Visited a truck plant that wants fork-lifts out of its engine hall. They need a low driverless tugger that runs under a wheeled fixture cart and tows it, and we supply both as a set. Five sets go into a trial cell first, then the rate is 40 a year.

**Load.** Cart and load weigh up to 750 kg and need 350 N of pull on the level. The engine families rest on ten pairs of points, mirrored left and right, from about 750 to 935 mm above the floor. One worker must change a cart from one family to another by hand, with no loose parts to lose.

**Duty.** At least 40 m/min. Six hours between charges, under way for a third of the time. The chargers give 24 V and 25 A.

**Site.** Indoor concrete, dusty, with dips of up to 10 mm. A guide wire carrying 10.7 kHz and floor tags are already laid. Workers leave carts up to 25 mm off the wire sideways and 20 mm along it. Parking bays are 1,700 x 1,300 mm, for the coupled set. The workshop lift takes 450 kg, so an empty set must stay below that.

**Safety.** ISO 3691-4 applies. With full load and at full speed the set must stop within 0.7 m. The coupling must stand a 3 kN jerk. If a vehicle fails, the plant's tractor draws the cart from the front with up to 700 N, through a 25 mm drawbar pin.

**Money.** They will pay about 20,000 euros a set, and they compare us with a bare tugger at that price.

**Our side.** We are sheet and tube fabricators with a small machine shop. There is no budget for moulds or press tools, and one electrician wires everything.

**Design reasoning**

## What the brief asks of the wheels and the frame

The vehicle rolls with about 50 N of its own (260 kg x 9.81 x 0.02). With the cart's 350 N that makes 400 N at the floor. A load of 620 kg on a 130 kg cart, resting on four points, puts about 1.55 kN on each. Evenly shared, a full cart puts 188 kg on each of its four castors. If it rocks on two diagonal ones, each takes 375 kg, or 3.7 kN, until the frame twists and the others touch. That is 75 kg more than 300 kg castors stand, so they are 400 kg ones. The 3 kN jerk sizes the hitch.

## Choices that shape the set

| Question | Chosen | Rejected, and why |
|---|---|---|
| Drive and steering | Two driven wheels on one swivelling module near the nose, fixed wheels at the tail | Fixed drive wheels at mid-length: the tow pin's unit fills the centre line there from about 100 mm upward. One steered wheel: 30 Nm from a single gearmotor, plus a steering motor to pay for |
| Raising the tow pin | A spring lifts it, a crank pulls it down | A crank that pushes up: 12 Nm / 26 mm = 460 N or more against the cart if the pin misses |
| Ten pairs of supports | Eighteen fold-away arms, one pair with two cradles each | Adjustable slides: 185 mm of height to set by scale at every change, and easy to set wrongly |
| Battery | Two 12 V, 70 Ah gel blocks | Lithium: dearer, and the 48 kg of lead is useful weight |

The price aim settles the first and last rows: no steering motor and no lithium.

## Fitting under the cart

The body is 580 mm wide with its deck at 370. The cart's inner legs leave a 650 mm tunnel. HDPE rub rails make the vehicle 590 over their faces, so there is 30 mm on each side. The hitch plate hangs at 390, which leaves 20 mm over the deck for dips.

The side stop buttons sit in pockets, 2 mm behind the rail faces, so that the legs clear them on a level floor. With body and cart each in a 10 mm dip, 74 mm x (10/480 + 10/916) = 2.3 mm of lean lets a leg touch one, so the pockets must go deeper.

## Pulling 400 N on a floor with dips

Each wheel needs 400 N x 0.075 m / 2 = 15 Nm. A 200 W gearmotor gives 0.64 Nm x 30 x 0.85 = 16 Nm, and 32 Nm at peak. The 30:1 ratio is a 25:1 planetary head and a 40/48 spur pair. The motor units are 190 mm long, so two can't lie in line within the 300 mm track. One lies ahead of the axles and one behind.

Two springs of 26 N/mm, pressed by 20 mm, give 1.05 kN. The module's own weight adds about 0.3 kN, so the wheels carry 1.35 kN and need a grip of 0.3. The module slides 15 mm up and down and rocks 5° each way.

The hardest push on a level floor is braking at a grip of 0.7, or 0.94 kN at the floor:
- **Guide posts, 20 mm:** 0.94 kN x 174 mm / 2 = 82 Nm each, or 105 N/mm².
- **Kingpin, 40 mm with a 28 mm bore:** 0.94 kN x 255 mm = 240 Nm, or 50 N/mm². The bore takes the cables.

## Catching a badly parked cart

The pin rises in a window 100 mm wide, 150 mm behind its seat, with 25 mm to spare either way. The vehicle draws forward, the window narrows to the seat, and a latch drops behind the pin by its own weight. The window is closed all round, so a risen pin can't lose the cart.

The pin is 30 mm, with a 50 mm stroke. Its top bush ends 45 mm below the hitch plate's top: 3 kN x 45 mm = 135 Nm, or 51 N/mm². The spring reaches about 120 N, so the crank needs at most 120 N x 26 mm = 3.1 Nm of its motor's 12 Nm.

## Arms that stand past upright

A raised arm carries its load beyond its pivot and stands on a stop: its fin's heel on the hinge bar or, for the two front arms, a fork on a post. The load therefore holds it up without a lock. Folded, most arms lie on a plastic pad or on their mate.

The twin arm is the worst. With 1.55 kN at the seat's outer corner, 200 mm out, and the heel 39 mm out, the heel takes 7.9 kN and the pivot holds down 6.3 kN. Spread along the hub, that bends the 12 mm pivot with 6.3 kN x 70 mm / 8 = 55 Nm, or 325 N/mm². S235 would yield, so the pivots are bright-drawn C45, good for 500. An engine that rocks on two diagonal arms doubles the stress to 650: before release, either the arms must be shown to share the load or the pivots be thicker.

## What forty sets a year allow

No piece needs a mould or die of its own. The laser cuts the plates' outlines and most of their holes; drilling finishes the rest.

| Pieces | Material | Process |
|---|---|---|
| Cart frame | S235 tube, 40 x 40 x 3, and plate | sawn; laser-cut, some bent; welded |
| Arms | S235 tube, bar and plate | sawn, turned, laser-cut, some bent; welded |
| Arm pads | PP | laser-cut, some bent hot |
| Chassis | S235, 4 mm walls, 6 mm bulkheads, 12 mm bridge | laser-cut, bent, welded |
| Hood, lid, tail cover | DC01, 2 mm | laser-cut, bent, welded |
| Rub rails | HDPE | sawn bar, drilled |
| Yoke, carrier, motor plates, crank | S235 | laser-cut, then bored or reamed |
| Housings, guide posts, tow pin, pivots | C45 | milled or turned; tow pin hardened and ground |
| Axles, kingpin, drive gears | 42CrMo4 | turned; gears hobbed |
| Gear and antenna cases | PETG | printed |
| Antenna and tag-reader brackets | aluminium 5052 | laser-cut, bent |

Motors, bearings, castors, batteries, scanner and switchgear are bought.

## Stopping without trusting the control board

Stop buttons drop both contactors through a safety relay. The scanner acts through a safety controller and takes the torque off the drivers. Both paths also cut the brakes' feed. The control board only asks the safety controller for creep or travel.

From 0.785 m/s, 0.15 s of reaction takes 0.12 m. Then 0.94 kN on 1,010 kg gives 0.93 m/s² and 0.33 m, or 0.45 m in all. The scanner's travel field reaches 900 mm ahead.

## Cables through a turning module

Five cables rise through the kingpin's 24 mm liner and lie in loose loops on the bridge, up to a plug. At least 500 mm of free length shares the 90° of swivel. Drive motor and battery cables run along the right wall, scanner and lamp cables along the left.

## Building and servicing

1. Weld and paint the chassis, cart frame and arms.
2. Fit the rub rails, nose, weights, rear wheels and tow pin unit.
3. Build the drive module on the bench, lift it in from below and bolt it to the bridge.
4. Wire the control plate on the bench and lower it into the tail.
5. Clamp in the batteries and close the covers.
6. Fit out the cart.

For service the vehicle drives clear and the hood opens 110°. The batteries lift out under the deck lid, and the module drops out once its plug, the angle sensor's lead and its six housing screws are off.

## Check against the brief

| Target | Verdict |
|---|---|
| 750 kg, 350 N | Motors not shown: 427 N rated against 400 N leaves 7 %, on guessed losses. Pull and heat must be measured before release; if short, stronger motors. To be tested on a dusty or uneven floor: in a 10 mm dip the wheels carry about 0.8 kN and need a grip of 0.5. A cart that rocks on two castors puts 375 kg on each, within their 400 only if its loaded centre lies within 733 mm x 25 / 375 = 49 mm of the middle. It won't: trailing castors shift their treads' middle by 45 mm, and an engine midway between the upright and twin arms lies some 110 mm behind the cart's middle. So the castors must be stronger, and the buyer must give the engines' centres to size them |
| 40 m/min | Met on straights: 47. Bends are held to 18; the buyer must say if that serves |
| Six hours | To be tested. 462 W (400 N x 0.785 m/s at 68 %) for a third of the time plus 56 W is 210 W; 80 % of 1,680 Wh lasts 6.4 h. If the 70 Ah are rated over 20 h, a six-hour drain yields some 15 % less, or 5.4 h: then larger blocks are needed |
| 24 V, 25 A charging | To be tested: socket and fuse are rated for 40 A. To run for hours without overheating, both need at least 25 A / 0.8 = 31 A; 25 A parts would have nothing to spare. The batteries would charge at 25 / 70 = 0.36 C, and gel blocks mostly allow 0.2 to 0.3: their maker must permit it, or the blocks grow |
| Stop in 0.7 m | To be tested: 0.45 m on a clean floor. A dusty one must give a grip of 0.4, or top speed must drop |
| 3 kN jerk | Pin met at 51 N/mm², against C45's yield of 305; the welded hitch and the wall that holds the pin's housing are to be tested |
| 700 N at the front | To be tested: two 8 mm eyes with 28 mm holes. The release key must free the brakes first, as locked wheels drag with up to 0.94 kN |
| Support points, change by hand | Heights met, 749 to 936 mm; no loose parts, as circlips hold the pivots; arms to be load-tested once those are settled |
| Parking errors | Missed with a castor pointing inward, else to be tested. The tunnel gives 30 mm sideways and the window 25 along, so the vehicle itself must keep within 5 mm. A castor left pointing inward can then stand in the scanner's 660 mm creep field and stop the vehicle; a skewed cart is harder still. With 60 mm of play over the legs' 1,030 mm, castors 58 mm beyond them come 58 x 60 / 1,030 = 3.4 mm closer, say 5. Their sweep must end 330 + 30 + 5 = 365 mm from the cart's centre line, not 338, so they move 27 mm out, on wider foot plates; whether the scanner then ignores a skewed cart's castors is to be tried before their place is fixed |
| Bay 1,700 x 1,300 | Met: 1,528 x 1,156 with the castors at their worst, and 1,210 wide once they move out |
| 450 kg empty | Budget 350 kg; the pieces add up to nearer 395. To be weighed |
| Guide wire and tags | To be tested on site |
| ISO 3691-4 | To be assessed |
| 20,000 euros | Not costed. Gel batteries, self-steering wheels, a single scanner and tool-free pieces serve it |

One scanner looks forward only, so backing is held to 0.1 m/s and 300 mm. That can still crush someone behind, so the safety controller allows backing only from the pendant, with its enabling switch held; a vehicle that overshoots then waits for a worker.

These weak spots remain:
- The latch leaves the pin 7.7 mm of play, which knocks when braking. The blow on latch and pivot must be worked out before release, and the gap closed if they can't take it.
- The tail carries 29 kg of dead weight to keep its wheels down when the cart pulls sideways.

The model that follows still has the 400 kg castors in their old place and the stop buttons' pockets too shallow. I won't release it until the castors' new place is fixed and all three changes are drawn, before any frame is cut.

design.py (build123d, millimetres) builds the pieces and their assembly, and ends with product, the parts list, where each made piece names the folder of its shop programs. Its other words: bodies: what moves as one, the first standing still; joins: how the copies of a body hold; joints: a tree, each at 0 in the pose drawn; stops: copies that meet at the end of a range; loops: pins that close a linkage; couples: gears, screws, belts and cables; followers: pushed along until they touch; rolls: how it runs on the floor; springs: their two ends; cables: drawn only; order: each copy with the way it comes from, and how far; show: about six seconds of the product at work; along: threaded on before the wire is fixed; carries: the load of its use; yearly: how many are made in a year; spec: the ratings, loads, sizes and flows of such a product; drives: what moves each axis; tools: tool points with their payload. Part 1 of 6:

FILE: design.py
"""Underride tugger with its fixture cart. x to the right, y from the cart's front beam to the tail, z up."""
from collections import namedtuple
from math import acos, asin, atan2, cos, degrees, hypot, pi, radians, sin, sqrt, tan

from build123d import *


# ---------------------------------------------------------------- cart frame
TUBE, TUBE_WALL, TUBE_R, CAP_T = 40, 3, 4, 3
CART_W, CART_L, FRAME_Z = 1000, 1340, 425
TIER_1, TIER_2 = FRAME_Z + TUBE, FRAME_Z + 2 * TUBE  # tops of the lower and upper tubes
RAIL_X, INNER_X, SIDE_X, LEG_X = 110, 345, CART_W / 2 - TUBE / 2, 458
BAY = 155  # pitch of the beams over a leg, and under a hinge bar
FRONT_Y, LAST_Y = TUBE / 2, CART_L - TUBE / 2
SECOND_Y, REAR_Y = FRONT_Y + BAY, LAST_Y - BAY
MID_Y, SOCKET_Y, STUB_Y = 420, 810, 1050
FOURTH_Y = MID_Y + BAY
RAIL_START, STUB_X, BRACE = 10, 236, 135
FOOT_Z, FOOT_T, FOOT_RIM = 195, 8, 5
CUP_D, CUP_WALL, CUP_H, CUP_AT = 80, 8, 40, (366, 1178)
EYE_W, EYE_TIP, EYE_T, EYE_D, EYE_Y, EYE_REACH, EYE_LAP = 104, 40, 8, 28, -48, 82, 18

# swivel castors of the cart
CASTOR_D, CASTOR_W, CASTOR_CROWN, CASTOR_TRAIL, CASTOR_Y = 150, 46, 12, 45, 97
CASTOR_PLATE, CASTOR_HOLES, CASTOR_T = (90, 106), (68, 80), 4

# the pin rises in the wide end of the funnel's window and is drawn forward into its seat, where a latch drops behind it
FUNNEL_Z, FUNNEL_T, FUNNEL_W, FUNNEL_ENDS, FUNNEL_ANGLE = 390, 8, 162, (-40, 214), 18  # lengths count from the seat
WINDOW_W, WINDOW_L, SEAT_D, SEAT_L, CATCH = 100, 190, 32, 10, 150  # the pin rises CATCH behind its seat, give or take 25
FUNNEL_BAR_X, FUNNEL_BAR_T, SOCKET_BAR_T = 65, 20, 12
SOCKET_BARS = [(680, TIER_1 - SOCKET_BAR_T), (SOCKET_Y + TUBE, FRAME_Z)]  # y, z; the first is the latch's upper stop
LATCH_AT, LATCH_L, LATCH_W, LATCH_T, LATCH_TUBE = (765, 435), 89, 80, 6, (18, 2.5)

# ---------------------------------------------------------------- fold-away arms
PLATE_T, PAD_T, PIVOT_D, PIVOT_PLAY, PIVOT_NOSE, END_PLAY = 6, 6, 12, 0.5, 1.5, 1
ARM_PITCH, HUB_D, HUB_BORE, HUB_FLAT, ROD_D, ROD_WALL = 70, 30, 12.2, 10, 22, 3
BRAKED = ("Upright", "Middle", "Side")  # a wave washer beside the hub steadies the arms that stand steepest
WAVE_D, WAVE_BORE, WAVE_T, WAVE_GAP = 18, 12.2, 0.2, 0.8  # it is 1.4 high when free, and presses with 25 N in this gap
BAR_DROP, BAR_T, BAR_OUT, REAR_BAR_OUT, BAR_IN, LUG_W = 25, 10, 40, 56, 56, 36  # the hinge bar lies BAR_DROP under the pivot
CRADLE_W, CRADLE_R, LIP, LIP_ANGLE, PAD_SCREW_Y, PAD_SCREW_IN = 55, 8, 40, 60, 14, 11
SEATS = {"Cradle": 62, "Long cradle": 92, "Trough": 68}  # a trough has a lip at both ends
MID_PIVOT, REAR_PIVOT, SIDE_PIVOT, FRONT_PIVOT = (261, 595), (222, 616), (455, 603), (300, 480)  # x, z
MID_ROW, REAR_ROW = 425, 1068  # y of the first arm of each row
FOLDED = -8  # an arm that lies on the rest pad
STAKE_W, STAKE_T, STAKE_TOP, STRUT_W, STRUT_T = 30, 8, 690, 30, 8
STEP_AT = (94, 157)  # second cradle of the twin arm, outboard of and above its pivot when raised
TABLE_W, TABLE_UP, TABLE_DOWN = 76, 25, 57  # flat head of a side arm; raised, it lies level and wholly beyond the pivot
EAR_H = 14  # the short arm's fin rises to its heel

# rod length, angle when raised, cradle corner beyond the rod, fin length and height, angles left and right as parked
Arm = namedtuple("Arm", "pivot y rod raised corner fin fin_h parked")
ARMS = {
    "Long": Arm(MID_PIVOT, MID_ROW, 350, 110, 24, 305, 46, (10.2, FOLDED)),
    "Upright": Arm(MID_PIVOT, MID_ROW + ARM_PITCH, 173, 102, 26, 160, 42, (102, 102)),
    "Middle": Arm(MID_PIVOT, MID_ROW + 2 * ARM_PITCH, 272, 106, 28, 215, 50, (9.15, FOLDED)),
    "Twin": Arm(REAR_PIVOT, REAR_ROW, 266, 132, 22, 215, 46, (132, 132)),
    "Low": Arm(REAR_PIVOT, REAR_ROW + ARM_PITCH, 185, 135, 42, 150, 52, (-1.4, FOLDED)),
    "Steep": Arm(REAR_PIVOT, REAR_ROW + 2 * ARM_PITCH, 202, 110, 52, 160, 52, (13.9, FOLDED)),
    "Short": Arm(REAR_PIVOT, REAR_ROW + 3 * ARM_PITCH, 140, 120, 30, 120, 60, (FOLDED, FOLDED)),
    "Side": Arm(SIDE_PIVOT, SECOND_Y, 262, 110, 0, 190, 38, (-10, -10)),
}

# the two square-tube arms on the front beam
BOOM_L, BOOM_BACK, BOOM_TOP, BOOM_RAISED, BOOM_PARKED = 432, 7, 87, 90.8, (11.7, -1.2)
HEEL_L, HEEL_R = 100, 13
POST_X, POST_TOP = 413, 607
FORK_T, FORK_GAP, FORK_L, FORK_H, FORK_ZS = 4, 44, 55, 30, (485, 587)
BUMPER_X, BUMPER_L = 152, 30

# ---------------------------------------------------------------- vehicle body
NOSE_Y, TAIL_Y, BODY_W, SKIRT_Z, DECK_Z = -40, 1330, 580, 60, 370
COVER_T, COVER_GAP, WALL_T, FLANGE_W, BULK_T = 2, 1, 4, 30, 6
HALF = BODY_W / 2 - COVER_T - COVER_GAP  # outside of a side wall
INSIDE, TOP_Z = HALF - WALL_T, DECK_Z - COVER_T
HINGE_X, HINGE_Z, HINGE_W, HINGE_LEAF, HINGE_R, HINGE_HOLES, HOOD_OPEN = 197, 240, 50, 19, 5, (30, 12), 110
HOOD_END, LOCK_Y = 440, 412
STAY_X, STAY_Z, STAY_SAG, STAY_EYE, STAY_ALONG, STAY_LUG = 270, 284, 207, 6, 65, (50, 20)  # ropes that hold the open hood
HOOD_LINE = [(NOSE_Y, HINGE_Z + 1), (NOSE_Y, 262), (110, 335), (385, DECK_Z), (HOOD_END, DECK_Z)]
GAS_X, GAS_ALONG, GAS_BRIDGE_Y, GAS_LUG = 190, 72, 257, (60, 22)  # gas spring under the hood; its lugs' length and reach
GAS_L, GAS_STROKE, GAS_ROD, GAS_TUBE, GAS_EYE, GAS_SHOULDER = 365, 150, 6, (15, 180), (12, 6, 16), 8  # eye: diameter, thickness, reach
LID_START, TAIL_COVER_Y, TAIL_SKIRT_Z, TAIL_LIP = 446, 1128, 230, 30
LID_HOLE, LID_SCREW_X, LID_SCREW_YS, TAIL_SCREW_YS = 5, 267, (500, 800, 1100), (1155, 1300)
SKIRT_FIXINGS = [(y, 247) for y in TAIL_SCREW_YS]  # screws at the foot of the tail cover's skirts
DECK_RIB, DECK_RIB_YS = (510, 40, 25), (760, 900, TAIL_COVER_Y - 1, 1235)  # channels under the covers; the third is the gutter of their seam
RUB_L, RUB_H, RUB_T, RUB_Z, RUB_LEAD, RUB_SCREWS, RUB_PITCH = 1340, 20, 8, 218, 60, 7, 210  # rails that guide the cart by its inner legs
CROSS_BAR_Y, CROSS_BAR_W, CROSS_BAR_T = 450, 40, 12
DOOR_Y, DOOR_Z, DOOR_L, DOOR_H, DOOR_SCREWS, HATCH = 149, 145, 198, 116, 166, (134, 90)
LAMP_Z, LAMP_L, LAMP_H, LAMP_OUT, LAMP_SCREWS = 194, 64, 22, 14, 44
BEACON_Z, HORN_AT, STOP_AT = 212, (108, 138), (835, 292)
# the side stop buttons are sunk behind the face of the rub rails, clear of the cart's legs; a hand gets round the head to twist it free
POCKET, POCKET_WALL, POCKET_R, POCKET_H = (160, 120), 5, 12, 20
STATUS_X, STATUS_YS = 240, (980, 1005, 1030)
SCANNER_W, SCANNER_BACK, SCANNER_FRONT, SCANNER_ZS = 108, -58, -148, (92, 146, 197)  # foot, window's top, top
SCANNER_FACET, SCANNER_DISPLAY = (9, 16), (34, 22)
SCANNER_HOLES, MOUNT_HOLES, MOUNT_Z, MOUNT_H, MOUNT_T = (50, 30), (124, 76), 146, 100, 8
GUARD_D, GUARD_R, GUARD_Y, GUARD_Z = 10, 58, -102, 85
GLAND_AT = (86, 104)

# inner structure
FRONT_BULK_Y, PIN_BULK_Y, REAR_BULK_Y = 36, 604, 1040  # front faces
FRONT_BULK_SILL, FRONT_BULK_TOP = 166, 294
WAY_X, WAY_Z, WAY_D, WAY_BORE = 240, 255, 64, 56  # cable ways through the bulkheads
RIB_X, RIB_TOP = 50, 348  # two ribs and a cross bar stiffen the pin bulkhead
BRIDGE_Z, BRIDGE_T, BRIDGE_W = 295, 12, 200
SHELF_T, AXLE_Y, REAR_TRACK = 6, 1210, 480
REAR_D, REAR_W, REAR_H, REAR_PLATE, REAR_HOLES, REAR_T = 125, 36, 150, (85, 100), (60, 80), 2.5
WEIGHT_L, WEIGHT_H, WEIGHT_T, WEIGHT_Z, WEIGHT_BOLT_X = 320, 145, 20, 138, 120
TAIL_WEIGHTS = 4  # under the shelf; they keep the rear wheels down when the cart pulls sideways
EYE_BOLTS, SHACKLE_D, SHACKLE_AT = [(-80, -80), (80, -80)], 16, (215, 335)  # lifting points: M10 in the bridge, holes in the rear bulkhead
PANEL_X, ISOLATOR_Y, CHARGE_Y = 245, 120, 182
TAIL_PANEL_Z, AERIAL_X, RESET_X, PENDANT_X, RELEASE_X, TAIL_STOP_X = 300, -190, -140, -95, 150, 240
READER, READER_Z, READER_HOLES = (80, 50, 30), 40, 60

# ---------------------------------------------------------------- drive module
SWIVEL_Y, SWIVEL_RANGE, TRAVEL, ROCK = NOSE_Y + 350, 90, 15, 5
WHEEL_D, WHEEL_W, TRACK, TREAD = 150, 50, 300, 15
AXLE_Z, AXLE_D, AXLE_COLLAR = WHEEL_D / 2, 25, 31
BEARING_D, BEARING_W, BEARING_XS = 52, 15, (18, 61)  # 6205: inner faces from the centre line
BLOCK_HALF, BLOCK_W, BLOCK_BOLTS, CHEEK_T = 72, 70, 52, 12
MODULE, GEAR_TEETH, PINION_TEETH, BACKLASH = 2, 48, 40, 0.15
CENTRES = MODULE * (GEAR_TEETH + PINION_TEETH) / 2
GEAR_X, GEAR_FACE, GEAR_HUB, PINION_HUB = 95, 20, 40, 26
AXLE_SPACER, GEAR_SEAL = (33, 4), (52, 7)  # diameter, length
CASE_R, CASE_WALL, CASE_H, CASE_SCREWS = 55, 2.5, 40, [(-CENTRES / 2, 47), (-CENTRES / 2, -47)]
HUB_START, WHEEL_START = BEARING_XS[1] + BEARING_W, (TRACK - WHEEL_W) / 2
KEY_XS, KEY_L = (101, TRACK / 2), 32  # DIN 6885 A 8 x 7
MOTOR_W, MOTOR_PILOT, MOTOR_PCD, MOTOR_SHAFT = 60, 50, 70, 14  # 60 mm planetary flange
MOTOR_LENGTHS, SHAFT_SHOULDER, SHAFT_END, PINION_KEY_AT = (70, 70, 32, 18), 5, 40, 24  # gearhead, motor, brake, encoder
ROCK_PIN_D, CARRIER_Z, CARRIER_T, CARRIER_L, CARRIER_FORK, CARRIER_GAP, ROCK_STOP_X = 16, 145, 8, 220, 110, 71, 40
ROCK_BUSH, WHEEL_WASHER, PINION_WASHER = (22, 25), (36, 4), (22, 2)  # diameter, length
GUIDE_X, GUIDE_D, GUIDE_FOOT, SLEEVE_D, GUIDE_BUSH, POST_WASHER = 82, 20, (38, 6), 34, (23, 15), (32, 4)
GUIDE_PLAY, SLEEVE_RISE = 0.06, 7  # the sleeves stand above the yoke, to set their bushes wide apart
SPRING_D, SPRING_WIRE, SPRING_COILS, SPRING_FITTED, SPRING_FREE, SLEEVE_FLANGE = 52, 6, 5, 70, 90, 5
CARRIER_TOP = CARRIER_Z + CARRIER_T
YOKE_Z, YOKE_T, YOKE_W, LUG_REACH, LUG_HALF = CARRIER_TOP + SPRING_FITTED + SLEEVE_FLANGE, 15, 90, 146, 12
YOKE_TOP = YOKE_Z + YOKE_T
KING_D, KING_BORE, KING_SPIGOT, KING_FLANGE, KING_PCD, KING_SHOULDER, KING_NECK = 40, 28, 44, 70, 57, 255, 35
LOWER_SEAL, UPPER_SEAL = (90, 10), (47, 7)  # DIN 3760, on the kingpin's flange and neck: outside, width
LINER_BORE, LINER_FLANGE, GRIP_L = 24, (34, 2), 12
IN_BORE = {"left motor": (8, 5.5, 4.2), "right motor": (8, 5.5, -4.2), "left encoder": (6, -2.2, 8), "right encoder": (6, -2.2, -8), "guide": (5, -7, 0)}  # cables: diameter, x, y
CONNECTOR, CONNECTOR_AT, CONNECTOR_HOLES, CONNECTOR_PLUG = (50, 70, 32), (220, 65), 82, (40, 64, 26)  # on the bridge
SETTING_HOLE, SETTING_AT = 6, (0, 88)  # a pin through bridge and yoke sets the module straight while the potentiometer is zeroed
TAPER_D, TAPER_W, TAPER_CUP, TAPER_CONE, RIB = 80, 19.75, 16, 18, 8  # 30208
RIB_Z = KING_SHOULDER + TAPER_W
NUT_Z, KING_GEAR_Z, KING_GEAR_SEAT, KING_TOP = RIB_Z + RIB + TAPER_W, 314, 36, 329
NUT_H, NUT_KEY = 11, 3  # KMK 8, and the key of its radial set screw
HOUSING_D, HOUSING_PILOT, HOUSING_FLANGE, HOUSING_FLANGE_T, HOUSING_PCD = 100, 110, 150, 8, 130
HOUSING_Z = KING_SHOULDER - 0.5 - LOWER_SEAL[1]
BRIDGE_TOP = BRIDGE_Z + BRIDGE_T
HOUSING_TOP = BRIDGE_Z + 6  # low, so that spanner and key reach the lock nut over the spigot before the dust cap goes on
STOP_X, STOP_TAB, BUFFER_D, BUFFER_H = 132, (32, 80, 12), 25, 20
SENSE_MODULE, SENSE_BACKLASH, SENSE_FACE, RING_TEETH, POT_TEETH = 1, 0.08, 6, 50, 18
DUST_D, DUST_BORE, DUST_H, DUST_ROOF, DUST_PCD, DUST_SPIGOT_H = HOUSING_PILOT - 1, 90, KING_TOP - HOUSING_TOP, 8, 100, 3
DUST_THREAD = 8.5
POT_X = -SENSE_MODULE * (RING_TEETH + POT_TEETH) / 2
ANTENNA_Y, ANTENNA_Z, ANTENNA_T, ANTENNA_CASE, ANTENNA_EARS, ANTENNA_ARM = -150, 54, 4, (160, 48, 31), 176, 50
GUIDE_PLUG, COIL_X = (0, 9), 45
GUIDE_BOARD, GUIDE_BOARD_HOLES, ANTENNA_SCREWS = (148, 38), [(-69, 0), (69, 0)], [(-14, -18), (14, -18)]

# ---------------------------------------------------------------- tow pin
PIN_Y, PIN_D, PIN_STROKE, PIN_COLLAR, PIN_BUSH = SWIVEL_Y + 350, 30, 50, 44, (38, 30)
PIN_BLOCK_Z, PIN_BLOCK_H, PIN_BLOCK_LEFT, PIN_BLOCK_RIGHT, PIN_BLOCK_REAR, PIN_BOLTS = 265, 95, 42, 68, 40, (44, 50)
PIN_BLOCK_FRONT = PIN_Y - PIN_BULK_Y - BULK_T
WIPER_D, WIPER_H = 40, 7
CRANK_Z, CRANK_OUT, CRANK_T, CRANK_R, CRANK_HUB, THROW = 225, 50, 15, 12, 17, 26  # the crank turns to the right of the pin
ROLLER_D, ROLLER_W, ROLLER_HEAD, ROLLER_FLANGE, ROLLER_STUD, ROLLER_THREAD = 22, 12, 13.2, 17.5, (10, 23), 12  # KR 22, 36.2 long over all
ROLLER_SPACER, ROLLER_FREE = (18, 12), 2  # the spacer covers the stud's plain shank; the roller stands clear of the raised pin's disc
ROLLER_OUT = CRANK_OUT - ROLLER_SPACER[1] - ROLLER_HEAD  # 2.8 clear of the pin's collar
DISC_D, DISC_T, DISC_TOP = 84, 6, CRANK_Z + THROW - ROLLER_D / 2 - ROLLER_FREE
LIFT_D, LIFT_WIRE, LIFT_COILS, LIFT_FITTED, LIFT_FREE, LIFT_SEAT = 42, 3, 11, 120, 165, 4
PIN_FRAME_T, PIN_FRAME_W, PIN_FRAME_BOLT_Z = 6, 90, PIN_BLOCK_Z + PIN_BLOCK_H / 2
PIN_FRAME_Z = DISC_TOP - DISC_T - LIFT_FITTED - LIFT_SEAT
WORM_BOX, WORM_PILOT, WORM_HOLES, WORM_SHAFT, WORM_JOURNAL, WORM_CAN = (80, 80, 60), 28, (64, 64), 14, 20, (56, 100, 20)  # can: diameter, length, offset
SWITCH_ZS = (DISC_TOP - DISC_T / 2, DISC_TOP - DISC_T / 2 - PIN_STROKE)

# ---------------------------------------------------------------- batteries and controls
BATTERY, BATTERY_X, BATTERY_Y, POLE_Y = (168, 260, 210), 85, 900, 100
TRAY_T, TRAY_H, TRAY_PLAY, TIE_X, TIE_L, CLAMP_W = 3, 35, 2, 186, 245, 44
TRAY_X, TRAY_Y, TRAY_PAD = BATTERY_X + BATTERY[0] / 2 + TRAY_PLAY, BATTERY[1] / 2 + TRAY_PLAY, (120, 25, 3)
BATTERY_Z = SKIRT_Z + WALL_T + TRAY_T
BATTERY_TOP = BATTERY_Z + BATTERY[2]
CONTROL, CONTROL_Y, CONTROL_T, SPACER_H = (500, 256), 1186, 4, 20
CONTROL_Z = REAR_H + SHELF_T + SPACER_H + CONTROL_T
CONTROL_BOLTS = [(x, CONTROL_Y + y) for x in (-238, 238) for y in (-116, 116)]
DRIVER, DRIVER_AT, DRIVER_HOLES = (80, 110, 35), [(85, 1135), (180, 1135)], 122
BOARD, BOARD_AT, BOARD_T, STANDOFF_H = (170, 100), (-70, 1135), 1.6, 10
BOARD_HOLES = [(-80, -45), (-20, -45), (80, -45), (-80, 45), (0, 45), (80, 45)]
PLUGS = {  # sockets on the control board
    "pin relay": (-73, -32), "warning lamp": (-73, 11), "left lamp": (-73, 32),
    "reader": (-56, -32), "horn": (-56, 11), "right lamp": (-56, 32),
    "guide": (-39, -11), "angle": (-39, 11), "radio": (-36, -41), "supply": (-36, 41), "pendant": (14, 41), "safety controller": (38, 41), "safety relay": (60, 41),
    "status 1": (-5, -41), "status 2": (10, -41), "status 3": (25, -41), "left driver": (76, -22), "right driver": (76, 22),
}
RADIO, RADIO_AT, RADIO_HOLES = (60, 80, 28), (-200, 1140), 92
FUSE, FUSE_AT, CHARGE_FUSE_AT, FUSE_HOLES = (30, 60, 25), (195, 1260), (230, 1248), 72
DIN_L, DIN_X, DIN_Y, DIN_SCREWS, DIN_H = 425, -36, 1260, 394, 7.5  # EN 60715 rail, 35 x 7.5
DIN_UNITS = {  # x, and width, length and height
    "Terminal row": (-215, (62, 48, 42)), "Logic fuses": (-170, (25, 62, 55)), "Battery guard": (-147, (17.5, 90, 58)), "Converter": (-110.5, (52.5, 90, 54.5)),
    "Pin relay": (-75, (15.8, 78, 62)), "Safety controller": (-32, (67.5, 96, 115)), "Scanner relay": (14.5, (22.5, 96, 115)), "Safety relay": (38.5, (22.5, 96, 115)),
    "Contactor": (74, (45, 76, 85)), "Minus block": (160, (30, 66, 46)),
}
CONTACTOR_PITCH = 47

# ---------------------------------------------------------------- standard sizes
PITCH = {3: 0.5, 4: 0.7, 5: 0.8, 6: 1, 8: 1.25, 10: 1.5}
CLEAR = {3: 3.4, 4: 4.5, 5: 5.5, 6: 6.6, 8: 9, 10: 11}
CAP_HEAD = {3: (5.5, 2.5), 4: (7, 3), 5: (8.5, 4), 6: (10, 5), 8: (13, 6), 10: (16, 8)}  # head, key
BUTTON_HEAD = {4: (7.6, 2.2, 2.5), 5: (9.5, 2.75, 3), 6: (10.5, 3.3, 4)}  # head, height, key
HEXAGON = {4: (7, 2.8, 3.2), 6: (10, 4, 5.2), 8: (13, 5.3, 6.8), 10: (16, 6.4, 8.4)}  # flats, bolt head, nut
CIRCLIP = {12: (11.5, 1, 1.8), 16: (15.2, 1, 2.2)}  # DIN 471: groove, thickness, width
SINK = {4: 8.96, 5: 11.2}  # heads of ISO 10642
SEAL_NOSE = {35: (32, 3.5), 40: (36.8, 4), 70: (65.8, 5)}  # DIN 3760: a shaft's lead-in for the lip, its end diameter and length
PANEL_HOLE, BARREL_L = 22.3, 13  # IEC 60947-5-1, 22 mm panel devices

LOW = (Align.CENTER, Align.CENTER, Align.MIN)
HIGH = (Align.CENTER, Align.CENTER, Align.MAX)
# turns that point a piece's z that way
DOWN, FORE, AFT, RIGHT, LEFT = Rot(180, 0, 0), Rot(90, 0, 0), Rot(-90, 0, 0), Plane.YZ.location, Rot(0, 0, 180) * Plane.YZ.location


# ================================================================ sketches and features
def outline(*corners):
    """A polygon. A third number rounds that corner."""
    with BuildSketch() as sketch:
        Polygon(*[c[:2] for c in corners], align=None)
        for x, y, radius in (c for c in corners if len(c) == 3):
            fillet(sketch.vertices().sort_by_distance((x, y, 0))[0], radius)
    return sketch.sketch


def symmetric(*corners):
    """A polygon from its half at +x."""
    return outline(*corners, *[(-c[0], *c[1:]) for c in reversed(corners)])


def rounded(length, width, radius, at=(0, 0)):
    with BuildSketch() as sketch:
        with Locations(at):
            RectangleRounded(length, width, radius)
    return sketch.sketch


def strip(path, thickness, radius):
    """Section of a bent sheet that lies to the left of the path, with this inside radius."""
    headings = [atan2(b[1] - a[1], b[0] - a[0]) for a, b in zip(path, path[1:])]
    near, far = [], []
    for (x, y), before, after in zip(path, headings[:1] + headings, headings + headings[-1:]):
        turn = (after - before + pi) % (2 * pi) - pi
        across, reach = before + turn / 2 + pi / 2, thickness / cos(turn / 2)
        radii = ([radius + thickness], [radius]) if turn > 0 else ([radius], [radius + thickness]) if turn < 0 else ([], [])
        near.append((x, y, *radii[0]))
        far.append((x + reach * cos(across), y + reach * sin(across), *radii[1]))
    return outline(*near, *reversed(far))


def polar(radius, angle):
    return radius * cos(radians(angle)), radius * sin(radians(angle))


def circle(diameter, count, start=0):
    return [polar(diameter / 2, start + 360 * k / count) for k in range(count)]


def grid(across, along, at=(0, 0)):
    return [(at[0] + i * across / 2, at[1] + j * along / 2) for i in (-1, 1) for j in (-1, 1)]


def holes(diameter, points, face=Location(), depth=None):
    """Holes into a face of the part that is being built."""
    with Locations(*[face * Pos(*p) for p in points]):
        Hole(diameter / 2, depth)


def tapped(size, depth, points, face=Location()):
    """Blind threads, drilled three pitches deeper."""
    holes(size, points, face, depth)
    holes(round(size - PITCH[size], 1), points, face, depth + 3 * PITCH[size])


def lead_in(diameter, face, size=0.5):
    """Chamfers the mouth of a bore."""
    with Locations(face):
        Cone(diameter / 2, diameter / 2 + size, size, align=HIGH, mode=Mode.SUBTRACT)


def countersunk(size, points, face, through=PAD_T):
    with Locations(*[face * Pos(*p) for p in points]):
        CounterSinkHole(CLEAR[size] / 2, SINK[size] / 2, through + 1, 90)


def teeth(module, count, backlash):
    """Involute spur teeth, 20 degrees, the first on +x."""
    pitch = module * count / 2
    base, root, tip = pitch * cos(radians(20)), pitch - 1.25 * module, pitch + module

    def half_angle(radius):
        lean = acos(min(base / radius, 1))
        return degrees((pi * module / 2 - backlash) / (2 * pitch) + tan(radians(20)) - radians(20) - tan(lean) + lean)

    edges = []
    for middle in (360 * k / count for k in range(count)):
        rising = [polar(r, middle - half_angle(r)) for r in (root, pitch, tip)]
        falling = [polar(r, middle + half_angle(r)) for r in (tip, pitch, root)]
        edges += [Edge.make_three_point_arc(*rising), Edge.make_line(rising[-1], falling[0]), Edge.make_three_point_arc(*falling),
                  Edge.make_line(falling[-1], polar(root, middle + 360 / count - half_angle(root)))]
    return Face(Wire(edges))


def turned(profile):
    """A round piece from its half section (radius, z)."""
    with BuildPart() as part:
        revolve(Plane.XZ * outline(*profile), Axis.Z)
    return part.part


def flat(sketch, thickness, *drilled):
    """A plate with through holes, given as (diameter, points)."""
    with BuildPart() as plate:
        extrude(sketch, thickness)
        for diameter, points in drilled:
            holes(diameter, points)
    return plate.part


def ring(outside, bore, height):
    with BuildPart() as part:
        Cylinder(outside / 2, height, align=LOW)
        Hole(bore / 2)
    return part.part


def square_tube(length, start=0, end=0):
    """A length of the cart's tube along x, about its middle. start, end: mitres."""
    lean = [TUBE * tan(radians(mitre)) for mitre in (start, end)]
    with BuildPart() as tube:
        with BuildSketch(Plane.YZ):
            RectangleRounded(TUBE, TUBE, TUBE_R)
            RectangleRounded(TUBE - 2 * TUBE_WALL, TUBE - 2 * TUBE_WALL, TUBE_R - TUBE_WALL, mode=Mode.SUBTRACT)
        extrude(amount=length / 2 + TUBE, both=True)
        plan = outline((-length / 2 - lean[0], -TUBE), (length / 2 - lean[1], -TUBE), (length / 2 + lean[1], TUBE), (-length / 2 + lean[0], TUBE))
        extrude(plan, TUBE, both=True, mode=Mode.INTERSECT)
    return tube.part


def hex_socket(key, top, depth):
    with BuildSketch() as socket:
        RegularPolygon(key / 2, 6, major_radius=False)
    extrude(Pos(0, 0, top) * socket.sketch, -depth, mode=Mode.SUBTRACT)


def hexagon(flats):
    with BuildSketch() as sketch:
        RegularPolygon(flats / 2, 6, major_radius=False)
    return sketch.sketch


# ================================================================ standard parts
def make_cap_screw(size, length):
    head, key = CAP_HEAD[size]
    with BuildPart() as screw:
        Cylinder(head / 2, size, align=LOW)
        Cylinder(size / 2, length, align=HIGH)
        hex_socket(key, size, 0.55 * size)
    return screw.part


def make_button_screw(size, length):
    head, height, key = BUTTON_HEAD[size]
    with BuildPart() as screw:
        revolve(Plane.XZ * outline((0, -length), (size / 2, -length), (size / 2, 0), (head / 2, 0), (head / 2, 0.2 * height), (0.42 * head, 0.6 * height), (0.25 * head, height), (0, height)), Axis.Z)
        hex_socket(key, height, 0.6 * height)
    return screw.part


def make_countersunk_screw(size, length):
    with BuildPart() as screw:
        Cone(size / 2, SINK[size] / 2, (SINK[size] - size) / 2, align=HIGH)
        Cylinder(size / 2, length, align=HIGH)
        hex_socket(0.6 * size, 0, 0.4 * size)
    return screw.part


def make_hex_bolt(size, length):
    with BuildPart() as bolt:
        extrude(hexagon(HEXAGON[size][0]), HEXAGON[size][1])
        Cylinder(size / 2, length, align=HIGH)
    return bolt.part


def make_lock_nut(size):
    flats, _, height = HEXAGON[size]
    with BuildPart() as nut:
        extrude(hexagon(flats), height)
        Cylinder(0.46 * flats, height + max(0.3 * size, 1.8), align=LOW)
        Hole(size / 2)
    return nut.part


def make_circlip(shaft):
    groove, thickness, width = CIRCLIP[shaft]
    return ring(groove + 2 * width, groove, thickness)  # without its gap and lugs


def make_wave_washer():
    """Three waves, at their working height."""
    rise = (WAVE_GAP - WAVE_T) / 2
    rims = [Edge.make_spline([(*polar(d / 2, a), rise + rise * cos(radians(3 * a))) for a in range(0, 360, 10)], periodic=True) for d in (WAVE_BORE, WAVE_D)]
    with BuildPart() as washer:
        extrude(Face.make_surface_from_curves(*rims), WAVE_T, dir=(0, 0, 1))
    return washer.part


def key_shape(width, length):
    with BuildSketch() as sketch:
        SlotOverall(length, width)
    return sketch.sketch


def make_key(width, height, length):
    return flat(key_shape(width, length), height)


def make_bearing_inner(bore, outside, width):
    return ring(bore + 0.32 * (outside - bore), bore, width)


def make_bearing_outer(bore, outside, width):
    return ring(outside, bore + 0.32 * (outside - bore) + 0.1, width)


def make_bush(bore, outside, length):
    return ring(outside + 0.04, bore, length)  # ISO 2795: s7 outside, for an H7 seat; the bore as sized by the fitting mandrel


def make_buffer(diameter, height, stud, length):
    with BuildPart() as buffer:
        Cylinder(diameter / 2, height, align=LOW)
        Cylinder(stud / 2, length, align=HIGH)
    return buffer.part


def grooved_pin(diameter, grip, nose=0.5):
    """Half section of a pin with a circlip groove on each side of its grip, about its middle."""
    groove, thickness = CIRCLIP[diameter][:2]
    r, slot = diameter / 2, grip / 2 + thickness + 0.1
    half = [(r, grip / 2), (groove / 2, grip / 2), (groove / 2, slot), (r, slot), (r, slot + 2.4), (r - nose, slot + 2.4 + nose), (0, slot + 2.4 + nose)]
    return half + [(x, -z) for x, z in reversed(half)]


def make_shaft_seal(shaft, outside, width):
    """Its back stands on z = 0; the garter spring isn't drawn."""
    r, room = shaft / 2, (outside - shaft) / 2
    case = [(0.93, 0), (1, 0.1), (1, 0.9), (0.93, 1), (0.76, 1), (0.72, 0.95), (0.72, 0.28)]
    lip = [(0.3, 0.28), (0.3, 0.95), (0.23, 0.95), (0, 0.72), (0.22, 0.28), (0.22, 0)]
    return turned([(r + a * room, b * width) for a, b in case] + [(r + a * width, b * width) for a, b in lip])


def seal_lead_in(shaft, end):
    """Half section of the cone that opens a seal's lip, on a shaft that ends at this z."""
    nose, length = SEAL_NOSE[shaft]
    return [(shaft / 2, end - length), (nose / 2, end)]


def make_shoulder_screw():
    """ISO 7379, shoulder 6 with an M5 thread; the shoulder ends on z = 0."""
    with BuildPart() as screw:
        revolve(Plane.XZ * outline((0, -9.5), (2.5, -9.5), (2.5, 0), (2.99, 0), (2.99, GAS_SHOULDER), (5, GAS_SHOULDER), (5, GAS_SHOULDER + 4.5), (0, GAS_SHOULDER + 4.5)), Axis.Z)
        hex_socket(3, GAS_SHOULDER + 4.5, 2.5)
    return screw.part


# ================================================================ cart frame
RAIL_OUT, FOOT_TOP = RAIL_X + TUBE / 2, FOOT_Z + FOOT_T
BRACE_RUN = BRACE - TUBE / sqrt(2)
STUB_RUN = REAR_Y - TUBE / 2 - STUB_Y
TUBES = {  # length and mitres
    "End beam": (CART_W - 2 * CAP_T,),
    "Second beam": (CART_W - 2 * TUBE,),
    "Side rail": (MID_Y - FRONT_Y - TUBE,),
    "Inner rail": (MID_Y - SECOND_Y - TUBE,),
    "Short rail": (BAY - CAP_T,),
    "Lower rail": (LAST_Y - SECOND_Y - TUBE,),
    "Upper rail": (CART_L - RAIL_START - 2 * CAP_T,),
    "Outrigger": (CART_W / 2 - CAP_T - RAIL_OUT,),
    "Rung": (2 * RAIL_X - TUBE,),
    "Fourth beam": (INNER_X - RAIL_X - TUBE,),
    "Tie": (BAY - TUBE,),
    "Corner brace": (BRACE_RUN * sqrt(2), 45, -45),
    "Stub beam": (STUB_X - RAIL_OUT, 0, -22.5),
    "Rear brace": (STUB_RUN * sqrt(2), 22.5, -45),
    "Leg": (FRAME_Z - FOOT_TOP,),
    "Foot tube": (SIDE_X - INNER_X - TUBE,),
    "Front post": (POST_TOP - CAP_T - TIER_1,),
    "Side post": (SIDE_PIVOT[1] - BAR_DROP - BAR_T - TIER_1,),
    "Short post": (MID_PIVOT[1] - BAR_DROP - BAR_T - TIER_2,),
    "Middle post": (MID_PIVOT[1] - BAR_DROP - BAR_T - TIER_1,),
    "Rear post": (REAR_PIVOT[1] - BAR_DROP - BAR_T - TIER_1,),
    "Boom": (BOOM_L + BOOM_BACK,),
}


def make_tube_cap():
    return flat(rounded(TUBE - 2, TUBE - 2, TUBE_R), CAP_T, (4, [(0, 0)]))  # the hole vents the tube while it is welded


def make_foot_plate():
    """Under a leg, about the castor's swivel axis."""
    out, inner = CART_W / 2 + FOOT_RIM - LEG_X, INNER_X - TUBE / 2 - LEG_X
    front, back = -CASTOR_Y - 2, SECOND_Y + TUBE / 2 + 2 * FOOT_RIM - CASTOR_Y
    shape = outline((-TUBE / 2 - 4, front, 4), (TUBE / 2 + 4, front, 4), (out, front + 35, 8), (out, back, 8), (inner, back, 4), (inner, back - 62, 8), (-48, -52, 8))
    return flat(shape, FOOT_T, (CLEAR[8], grid(*CASTOR_HOLES)))


def make_locating_cup():
    return ring(CUP_D, CUP_D - 2 * CUP_WALL, CUP_H)


def make_tow_eye():
    return flat(symmetric((EYE_TIP / 2, -EYE_REACH, 10), (EYE_W / 2, -25, 10), (EYE_W / 2, EYE_LAP, 3)), EYE_T, (EYE_D, [(0, EYE_Y)]))


SOCKET_BOLTS, FUNNEL_TOP = [(-FUNNEL_BAR_X, 0), (FUNNEL_BAR_X, 0)], FUNNEL_Z + FUNNEL_T
LATCH_HUB_L = 2 * FUNNEL_BAR_X - FUNNEL_BAR_T - 2


def make_socket_bar():
    return flat(rounded(2 * RAIL_X - TUBE, TUBE, 2), SOCKET_BAR_T, (CLEAR[10], SOCKET_BOLTS))


def make_funnel_plate():
    """Its window is closed all round, so that a pin that has risen in it can't lose the cart."""
    front, back = FUNNEL_ENDS
    widest = SEAT_L + (WINDOW_W - SEAT_D) / 2 / tan(radians(FUNNEL_ANGLE))
    with BuildPart() as plate:
        extrude(rounded(FUNNEL_W, back - front, 10, (0, (front + back) / 2)), FUNNEL_T)
        extrude(symmetric((SEAT_D / 2, 0), (SEAT_D / 2, SEAT_L), (WINDOW_W / 2, widest), (WINDOW_W / 2, WINDOW_L, PIN_D / 2)), FUNNEL_T, mode=Mode.SUBTRACT)
        Hole(SEAT_D / 2)
    return plate.part


def make_funnel_bar():
    """Hangs the funnel plate from both socket bars, and passes under the rung between them."""
    (front, high), (back, low) = SOCKET_BARS
    start, step, end = front - TUBE, SOCKET_Y - TUBE / 2 - 5, back + TUBE / 2
    shape = outline((start, FUNNEL_TOP), (end, FUNNEL_TOP), (end, low), (back - TUBE / 2 + 4, low), (back - TUBE / 2, low - 3), (step, low - 3, 3), (step, high, 6), (front - TUBE / 2, high), (start, low))
    with BuildPart() as bar:
        extrude(shape, FUNNEL_BAR_T)
        holes(PIVOT_D + PIVOT_PLAY, [LATCH_AT])
        for y, z in SOCKET_BARS:
            tapped(10, 16, [(0, 0)], Pos(y, z, FUNNEL_BAR_T / 2) * AFT)
    return bar.part


def latch_angle(height):
    """The latch's slope when a corner of its nose touches a face at this height."""
    return degrees(asin(abs(height - LATCH_AT[1]) / hypot(LATCH_L, LATCH_T / 2)) - atan2(LATCH_T / 2, LATCH_L))


LATCH_DOWN, LATCH_UP = latch_angle(FUNNEL_TOP), latch_angle(SOCKET_BARS[0][1])


def make_latch():
    """The pin lifts it with 6 N. Braking presses its nose down on the funnel plate."""
    return flat(symmetric((LATCH_W / 2, -LATCH_L, 3), (LATCH_W / 2, -LATCH_TUBE[0] / 2)), LATCH_T)


def make_latch_hub():
    return ring(LATCH_TUBE[0], LATCH_TUBE[0] - 2 * LATCH_TUBE[1], LATCH_HUB_L)


def make_castor_plate():
    with BuildPart() as plate:
        extrude(rounded(*CASTOR_PLATE, 10), -CASTOR_T)
        holes(CLEAR[8], grid(*CASTOR_HOLES))
        # upper ball race and riveted king pin
        revolve(Plane.XZ * outline((0, -CASTOR_T), (30, -CASTOR_T), (36, -10.3), (7, -10.3), (7, -22.2), (11, -22.2), (8, -26), (0, -26)), Axis.Z)
    return plate.part


def castor_fork(top, drop, trail, crown, gap, sheet, axle):
    """A pressed fork with its axle bolt, added to the part that is being built."""
    legs = strip([(-gap / 2 - sheet, -drop - 20), (-gap / 2 - sheet, top), (gap / 2 + sheet, top), (gap / 2 + sheet, -drop - 20)][::-1], sheet, sheet)
    extrude(Plane.XZ * legs, 2 * crown, both=True)
    side = outline((-crown, top), (-crown, top - 14), (trail - 12, -drop - 16, 10), (trail + 20, -drop - 16, 14), (crown, top - 14), (crown, top))
    extrude(Plane.YZ * side, gap, both=True, mode=Mode.INTERSECT)
    with Locations(Pos(0, trail, -drop) * RIGHT):
        Cylinder(axle / 2, gap + 2 * sheet)
    for hand, turn in ((1, RIGHT), (-1, LEFT)):
        extrude(Pos(hand * (gap / 2 + sheet), trail, -drop) * turn * hexagon(1.5 * axle), 0.6 * axle)


def make_castor_fork():
    with BuildPart() as fork:
        castor_fork(-18, FOOT_Z - CASTOR_D / 2, CASTOR_TRAIL, 36, CASTOR_W + 8, CASTOR_T, 12)
        with Locations((0, 0, -18)):
            Cone(30, 36, 7.5, align=LOW)  # lower ball race
        holes(14.2, [(0, 0)], Pos(0, 0, -18), 10)
    return fork.part


def tread_rib(rim, width):
    """Half of the rib that keys a tread to its rim."""
    return [(rim / 2, width / 6), (rim / 2 + 2, width / 6)]


def wheel_centre(rim, width, hub, boss, bore):
    """Half section of a wheel's rim, web and hub."""
    half = [(bore / 2, hub / 2), (boss / 2, hub / 2), (boss / 2 + 2, width / 5), (rim / 2 - 8, width / 5), (rim / 2 - 6, width / 2), (rim / 2, width / 2), *tread_rib(rim, width)]
    return half + [(r, -z) for r, z in reversed(half)]


def make_tyre(diameter, width, rim, crown=None):
    half = [(diameter / 2, width / 2, crown or width / 8), (rim / 2, width / 2), *tread_rib(rim, width)]
    return turned(half + [(r, -z, *radius) for r, z, *radius in reversed(half)])


def make_castor_centre():
    return turned(wheel_centre(CASTOR_D - 26, CASTOR_W, CASTOR_W + 7.6, 36, 12.2))


# ================================================================ arms and their hinges
HUB_L = ARM_PITCH - PLATE_T - WAVE_GAP
_end = [(HUB_BORE / 2, HUB_L / 2 - 1), (HUB_BORE / 2 + 1, HUB_L / 2), (HUB_D / 2 - 0.5, HUB_L / 2), (HUB_D / 2, HUB_L / 2 - 0.5)]
HUB = _end + [(r, -z) for r, z in reversed(_end)]
PIVOT_GRIPS = {"Middle pivot": 3 * ARM_PITCH + PLATE_T + END_PLAY, "Rear pivot": 4 * ARM_PITCH + PLATE_T + END_PLAY,
               "Side pivot": ARM_PITCH + PLATE_T + END_PLAY, "Front pivot": TUBE + 2 * PLATE_T + END_PLAY, "Latch pivot": 2 * FUNNEL_BAR_X + FUNNEL_BAR_T + END_PLAY}
REST_W = BAR_IN - LUG_W / 2 - 5
REST_X = BAR_IN - REST_W / 2


def rest_screws(bays, x=REST_X):
    return [(x, hand * (bays * ARM_PITCH / 2 - 15)) for hand in (-1, 1)]


def pivot(name):
    return turned(grooved_pin(PIVOT_D, PIVOT_GRIPS[name], PIVOT_NOSE))


def make_middle_hinge_bar():
    return flat(rounded(BAR_IN + BAR_OUT, 3 * ARM_PITCH + 16, 4, ((BAR_IN - BAR_OUT) / 2, 0)), BAR_T, (5, rest_screws(3)))


def make_rear_hinge_bar():
    front, back = -2 * ARM_PITCH - 8, CART_L - REAR_ROW - 1.5 * ARM_PITCH
    return flat(rounded(BAR_IN + REAR_BAR_OUT, back - front, 4, ((BAR_IN - REAR_BAR_OUT) / 2, (front + back) / 2)), BAR_T, (5, rest_screws(4)))


def make_side_hinge_bar():
    return flat(rounded(TUBE + 24, ARM_PITCH + 12, 4, (-10, 0)), BAR_T)


def rest_pad(bays):
    with BuildPart() as pad:
        extrude(rounded(REST_W, bays * ARM_PITCH, 3), PAD_T)
        countersunk(5, rest_screws(bays, 0), Pos(0, 0, PAD_T))
    return pad.part


def make_hinge_lug():
    """Reamed singly. A row is threaded on a ground 12.45 bar with 64 spacers and welded on it: that holds the holes in line to 0.2, within the pin's play."""
    return flat(symmetric((LUG_W / 2, -BAR_DROP), (LUG_W / 2, LUG_W / 2, 12)), PLATE_T, (PIVOT_D + PIVOT_PLAY, [(0, 0)]))


def make_front_lug():
    return flat(symmetric((LUG_W / 2, -45, 3), (LUG_W / 2, LUG_W / 2, 12)), PLATE_T, (PIVOT_D + PIVOT_PLAY, [(0, 0)]))


def strut(height):
    return flat(outline((-STRUT_W / 2, 0), (STRUT_W / 2, 0), (STRUT_W / 2, height), (-STRUT_W / 2, height)), STRUT_T)


def make_stake():
    return flat(rounded(STAKE_W, STAKE_TOP - TIER_2, 5), STAKE_T)


def make_hub():
    with BuildPart() as hub:
        revolve(Plane.XZ * outline(*HUB), Axis.Z)
        with Locations((HUB_FLAT, 0, 0)):  # seat for the rod
            Box(HUB_D, HUB_D, ROD_D + 6, align=(Align.MIN, Align.CENTER, Align.CENTER), mode=Mode.SUBTRACT)
    return hub.part


def rod_bevel(name):
    """The rod's end is cut so that its cradle or table lies level when the arm is raised."""
    return ARMS[name].raised - 90


def rod(name):
    length = ARMS[name].rod
    with BuildPart() as tube:
        with BuildSketch(Plane.YZ.offset(HUB_FLAT)):
            Circle(ROD_D / 2)
            Circle(ROD_D / 2 - ROD_WALL, mode=Mode.SUBTRACT)
        extrude(amount=length + ROD_D)
        split(bisect_by=Plane((length, 0, 0), z_dir=(cos(radians(rod_bevel(name))), 0, -sin(radians(rod_bevel(name))))), keep=Keep.BOTTOM)
    return tube.part


def on_arm(name, outboard, up):
    """A point of the raised arm, in the arm's own x and z."""
    angle = radians(ARMS[name].raised)
    return up * sin(angle) - outboard * cos(angle), up * cos(angle) + outboard * sin(angle)


def fin(name):
    """Stiffens the rod. Its heel stands on the hinge bar when the arm is raised."""
    arm, angle = ARMS[name], radians(ARMS[name].raised)
    heel = [((-BAR_DROP - z * cos(angle)) / sin(angle), z) for z in (arm.fin_h, arm.fin_h - 14)]
    back = [(arm.fin, ROD_D / 2 + 16, 6), (arm.fin - 40, arm.fin_h, 30)]
    if name == "Short":
        back[1:] = [(arm.fin - 40, arm.fin_h - EAR_H, 30), (heel[0][0] + 2 * EAR_H, arm.fin_h - EAR_H, 10), (heel[0][0] + EAR_H, arm.fin_h, 3)]
    if name == "Upright":  # its back stands plumb, beside the stake
        heel = [on_arm(name, BAR_OUT - 1, -BAR_DROP), on_arm(name, BAR_OUT - 15, -BAR_DROP)]
        back = [on_arm(name, BAR_OUT - 1, 115)]
        back.insert(0, (back[0][0], ROD_D / 2))
    else:
        back.insert(0, (arm.fin, ROD_D / 2))
    return flat(outline((-14, HUB_D / 2), (HUB_FLAT + 2, HUB_D / 2), (HUB_FLAT + 2, ROD_D / 2), *back, *heel), PLATE_T)


def make_step_gusset():
    slope = radians(180 - ARMS["Twin"].raised)
    out, up = STEP_AT
    foot = [(o, o * tan(slope) + ROD_D / 2 / cos(slope)) for o in (out - 40, out + 22)]
    return flat(outline(*[on_arm("Twin", *p) for p in (*foot, (out + 22, up), (out - 40, up))]), PLATE_T)


def cradle_path(kind, lift=0):
    """Underside of a cradle, or of the pad that lies lift above it."""
    tip = Vector(*polar(LIP, LIP_ANGLE)) + Vector(*polar(lift, LIP_ANGLE + 90))
    lip = [(-lift * tan(radians(LIP_ANGLE / 2)), lift), (tip.X, tip.Y)]
    return ([(-SEATS[kind] - x, z) for x, z in reversed(lip)] if kind == "Trough" else [(-SEATS[kind], lift)]) + lip


def cradle_faces(kind, lift):
    """Where the two rows of pad screws stand, lift above the cradle's underside."""
    lip = Rot(0, -LIP_ANGLE, 0) * Pos(LIP - PAD_SCREW_IN, 0, lift)
    return [Pos(-SEATS[kind], 0, 0) * (Rot(0, 0, 180) * lip if kind == "Trough" else Pos(PAD_SCREW_IN, 0, lift)), lip]


PAD_SCREWS = [(0, -PAD_SCREW_Y), (0, PAD_SCREW_Y)]


def cradle(kind):
    with BuildPart() as plate:
        extrude(Plane.XZ * strip(cradle_path(kind), PLATE_T, CRADLE_R + PAD_T), CRADLE_W / 2, both=True)
        for face in cradle_faces(kind, PLATE_T):
            holes(5, PAD_SCREWS, face, PLATE_T + 1)
    return plate.part


def cradle_pad(kind):
    with BuildPart() as pad:
        extrude(Plane.XZ * strip(cradle_path(kind, PLATE_T), PAD_T, CRADLE_R), CRADLE_W / 2, both=True)
        for face in cradle_faces(kind, PLATE_T + PAD_T):
            countersunk(5, PAD_SCREWS, face)
    return pad.part


TABLE_MID = (TABLE_UP - TABLE_DOWN) / 2
TABLE_SCREWS = grid(TABLE_UP + TABLE_DOWN - 30, TABLE_W - 22, (TABLE_MID, 0))


def make_table():
    return flat(rounded(TABLE_UP + TABLE_DOWN, TABLE_W, 4, (TABLE_MID, 0)), PLATE_T, (5, TABLE_SCREWS))


def make_table_pad():
    with BuildPart() as pad:
        extrude(rounded(TABLE_UP + TABLE_DOWN - 8, TABLE_W, 4, (TABLE_MID, 0)), PAD_T)
        countersunk(5, TABLE_SCREWS, Pos(0, 0, PAD_T))
    return pad.part


def make_heel():
    under = BOOM_TOP - TUBE
    shape = outline((-HEEL_R, -HEEL_R, HEEL_R - 1), (HEEL_R, -HEEL_R, HEEL_R - 1), (HEEL_R + 8, 14), (HEEL_L, under - 8), (HEEL_L, under), (-BOOM_BACK, under), (-HEEL_R, 14))
    return flat(shape, PLATE_T, (PIVOT_D + PIVOT_PLAY, [(0, 0)]))


def make_boom_fork():
    half = FORK_GAP / 2 + FORK_T
    with BuildPart() as fork:
        extrude(strip([(-FORK_L, -half), (0, -half), (0, half), (-FORK_L, half)], FORK_T, FORK_T), FORK_H / 2, both=True)
    return fork.part


BUMPER_SCREWS = [(0, -10), (0, 10)]

def make_bumper_plate():
    return flat(rounded(BUMPER_L, TUBE - 2, 3), PLATE_T, (4, BUMPER_SCREWS))


def make_bumper():
    with BuildPart() as pad:
        extrude(rounded(BUMPER_L, TUBE - 2, 3), PAD_T)
        countersunk(4, BUMPER_SCREWS, Pos(0, 0, PAD_T))
    return pad.part


# ================================================================ the cart's pieces that differ only in size
def make_end_beam():
    return square_tube(*TUBES["End beam"])


def make_second_beam():
    return square_tube(*TUBES["Second beam"])


def make_side_rail():
    return square_tube(*TUBES["Side rail"])


def make_inner_rail():
    return square_tube(*TUBES["Inner rail"])


def make_short_rail():
    return square_tube(*TUBES["Short rail"])


def make_lower_rail():
    return square_tube(*TUBES["Lower rail"])


def make_upper_rail():
    return square_tube(*TUBES["Upper rail"])


def make_outrigger():
    return square_tube(*TUBES["Outrigger"])


def make_rung():
    return square_tube(*TUBES["Rung"])


def make_fourth_beam():
    return square_tube(*TUBES["Fourth beam"])


def make_tie():
    return square_tube(*TUBES["Tie"])


def make_corner_brace():
    return square_tube(*TUBES["Corner brace"])


def make_stub_beam():
    return square_tube(*TUBES["Stub beam"])


def make_rear_brace():
    return square_tube(*TUBES["Rear brace"])


def make_leg():
    return square_tube(*TUBES["Leg"])


def make_foot_tube():
    return square_tube(*TUBES["Foot tube"])


def make_front_post():
    return square_tube(*TUBES["Front post"])


def make_side_post():
    return square_tube(*TUBES["Side post"])


def make_short_post():
    return square_tube(*TUBES["Short post"])


def make_middle_post():
    return square_tube(*TUBES["Middle post"])


def make_rear_post():
    return square_tube(*TUBES["Rear post"])


def make_boom():
    return square_tube(*TUBES["Boom"])


def make_long_rod():
    return rod("Long")


def make_long_fin():
    return fin("Long")


def make_upright_rod():
    return rod("Upright")


def make_upright_fin():
    return fin("Upright")


def make_middle_rod():
    return rod("Middle")


def make_middle_fin():
    return fin("Middle")


def make_twin_rod():
    return rod("Twin")


def make_twin_fin():
    return fin("Twin")


def make_low_rod():
    return rod("Low")


def make_low_fin():
    return fin("Low")


def make_steep_rod():
    return rod("Steep")


def make_steep_fin():
    return fin("Steep")


def make_short_rod():
    return rod("Short")


def make_short_fin():
    return fin("Short")


def make_side_rod():
    return rod("Side")


def make_side_fin():
    return fin("Side")


def make_middle_pivot():
    return pivot("Middle pivot")


def make_rear_pivot():
    return pivot("Rear pivot")


def make_side_pivot():
    return pivot("Side pivot")


def make_front_pivot():
    return pivot("Front pivot")


def make_latch_pivot():
    return pivot("Latch pivot")


def make_middle_strut():
    return strut(MID_PIVOT[1] - BAR_DROP - BAR_T - TIER_2)


def make_rear_strut():
    return strut(REAR_PIVOT[1] - BAR_DROP - BAR_T - TIER_1)


def make_middle_rest_pad():
    return rest_pad(3)


def make_rear_rest_pad():
    return rest_pad(4)


def make_cradle():
    return cradle("Cradle")


def make_long_cradle():
    return cradle("Long cradle")


def make_cradle_pad():
    return cradle_pad("Cradle")


def make_long_cradle_pad():
    return cradle_pad("Long cradle")


def make_trough():
    return cradle("Trough")


def make_trough_pad():
    return cradle_pad("Trough")


# ================================================================ chassis
FLOOR_START, FLOOR_TOP = PIN_BULK_Y + BULK_T, SKIRT_Z + WALL_T
WAYS = [(-WAY_X, WAY_Z), (WAY_X, WAY_Z)]
DOOR_FIXINGS = [(DOOR_Y + hand * DOOR_SCREWS / 2, DOOR_Z) for hand in (-1, 1)]
HINGE_XS = [hand * HINGE_X + side * HINGE_HOLES[0] / 2 for hand in (-1, 1) for side in (-1, 1)]
LAMP_FIXINGS = [(hand * HINGE_X + side * LAMP_SCREWS / 2, LAMP_Z) for hand in (-1, 1) for side in (-1, 1)]
MOUNT_FIXINGS = grid(*MOUNT_HOLES, (0, MOUNT_Z))
SCANNER_FIXINGS = grid(*SCANNER_HOLES, (0, MOUNT_Z))
GUARD_FIXINGS = [(-GUARD_R, GUARD_Z), (GUARD_R, GUARD_Z)]
WEIGHT_FIXINGS = [(-WEIGHT_BOLT_X, WEIGHT_Z), (WEIGHT_BOLT_X, WEIGHT_Z)]
PIN_FIXINGS = grid(*PIN_BOLTS, (0, PIN_BLOCK_Z + PIN_BLOCK_H / 2))
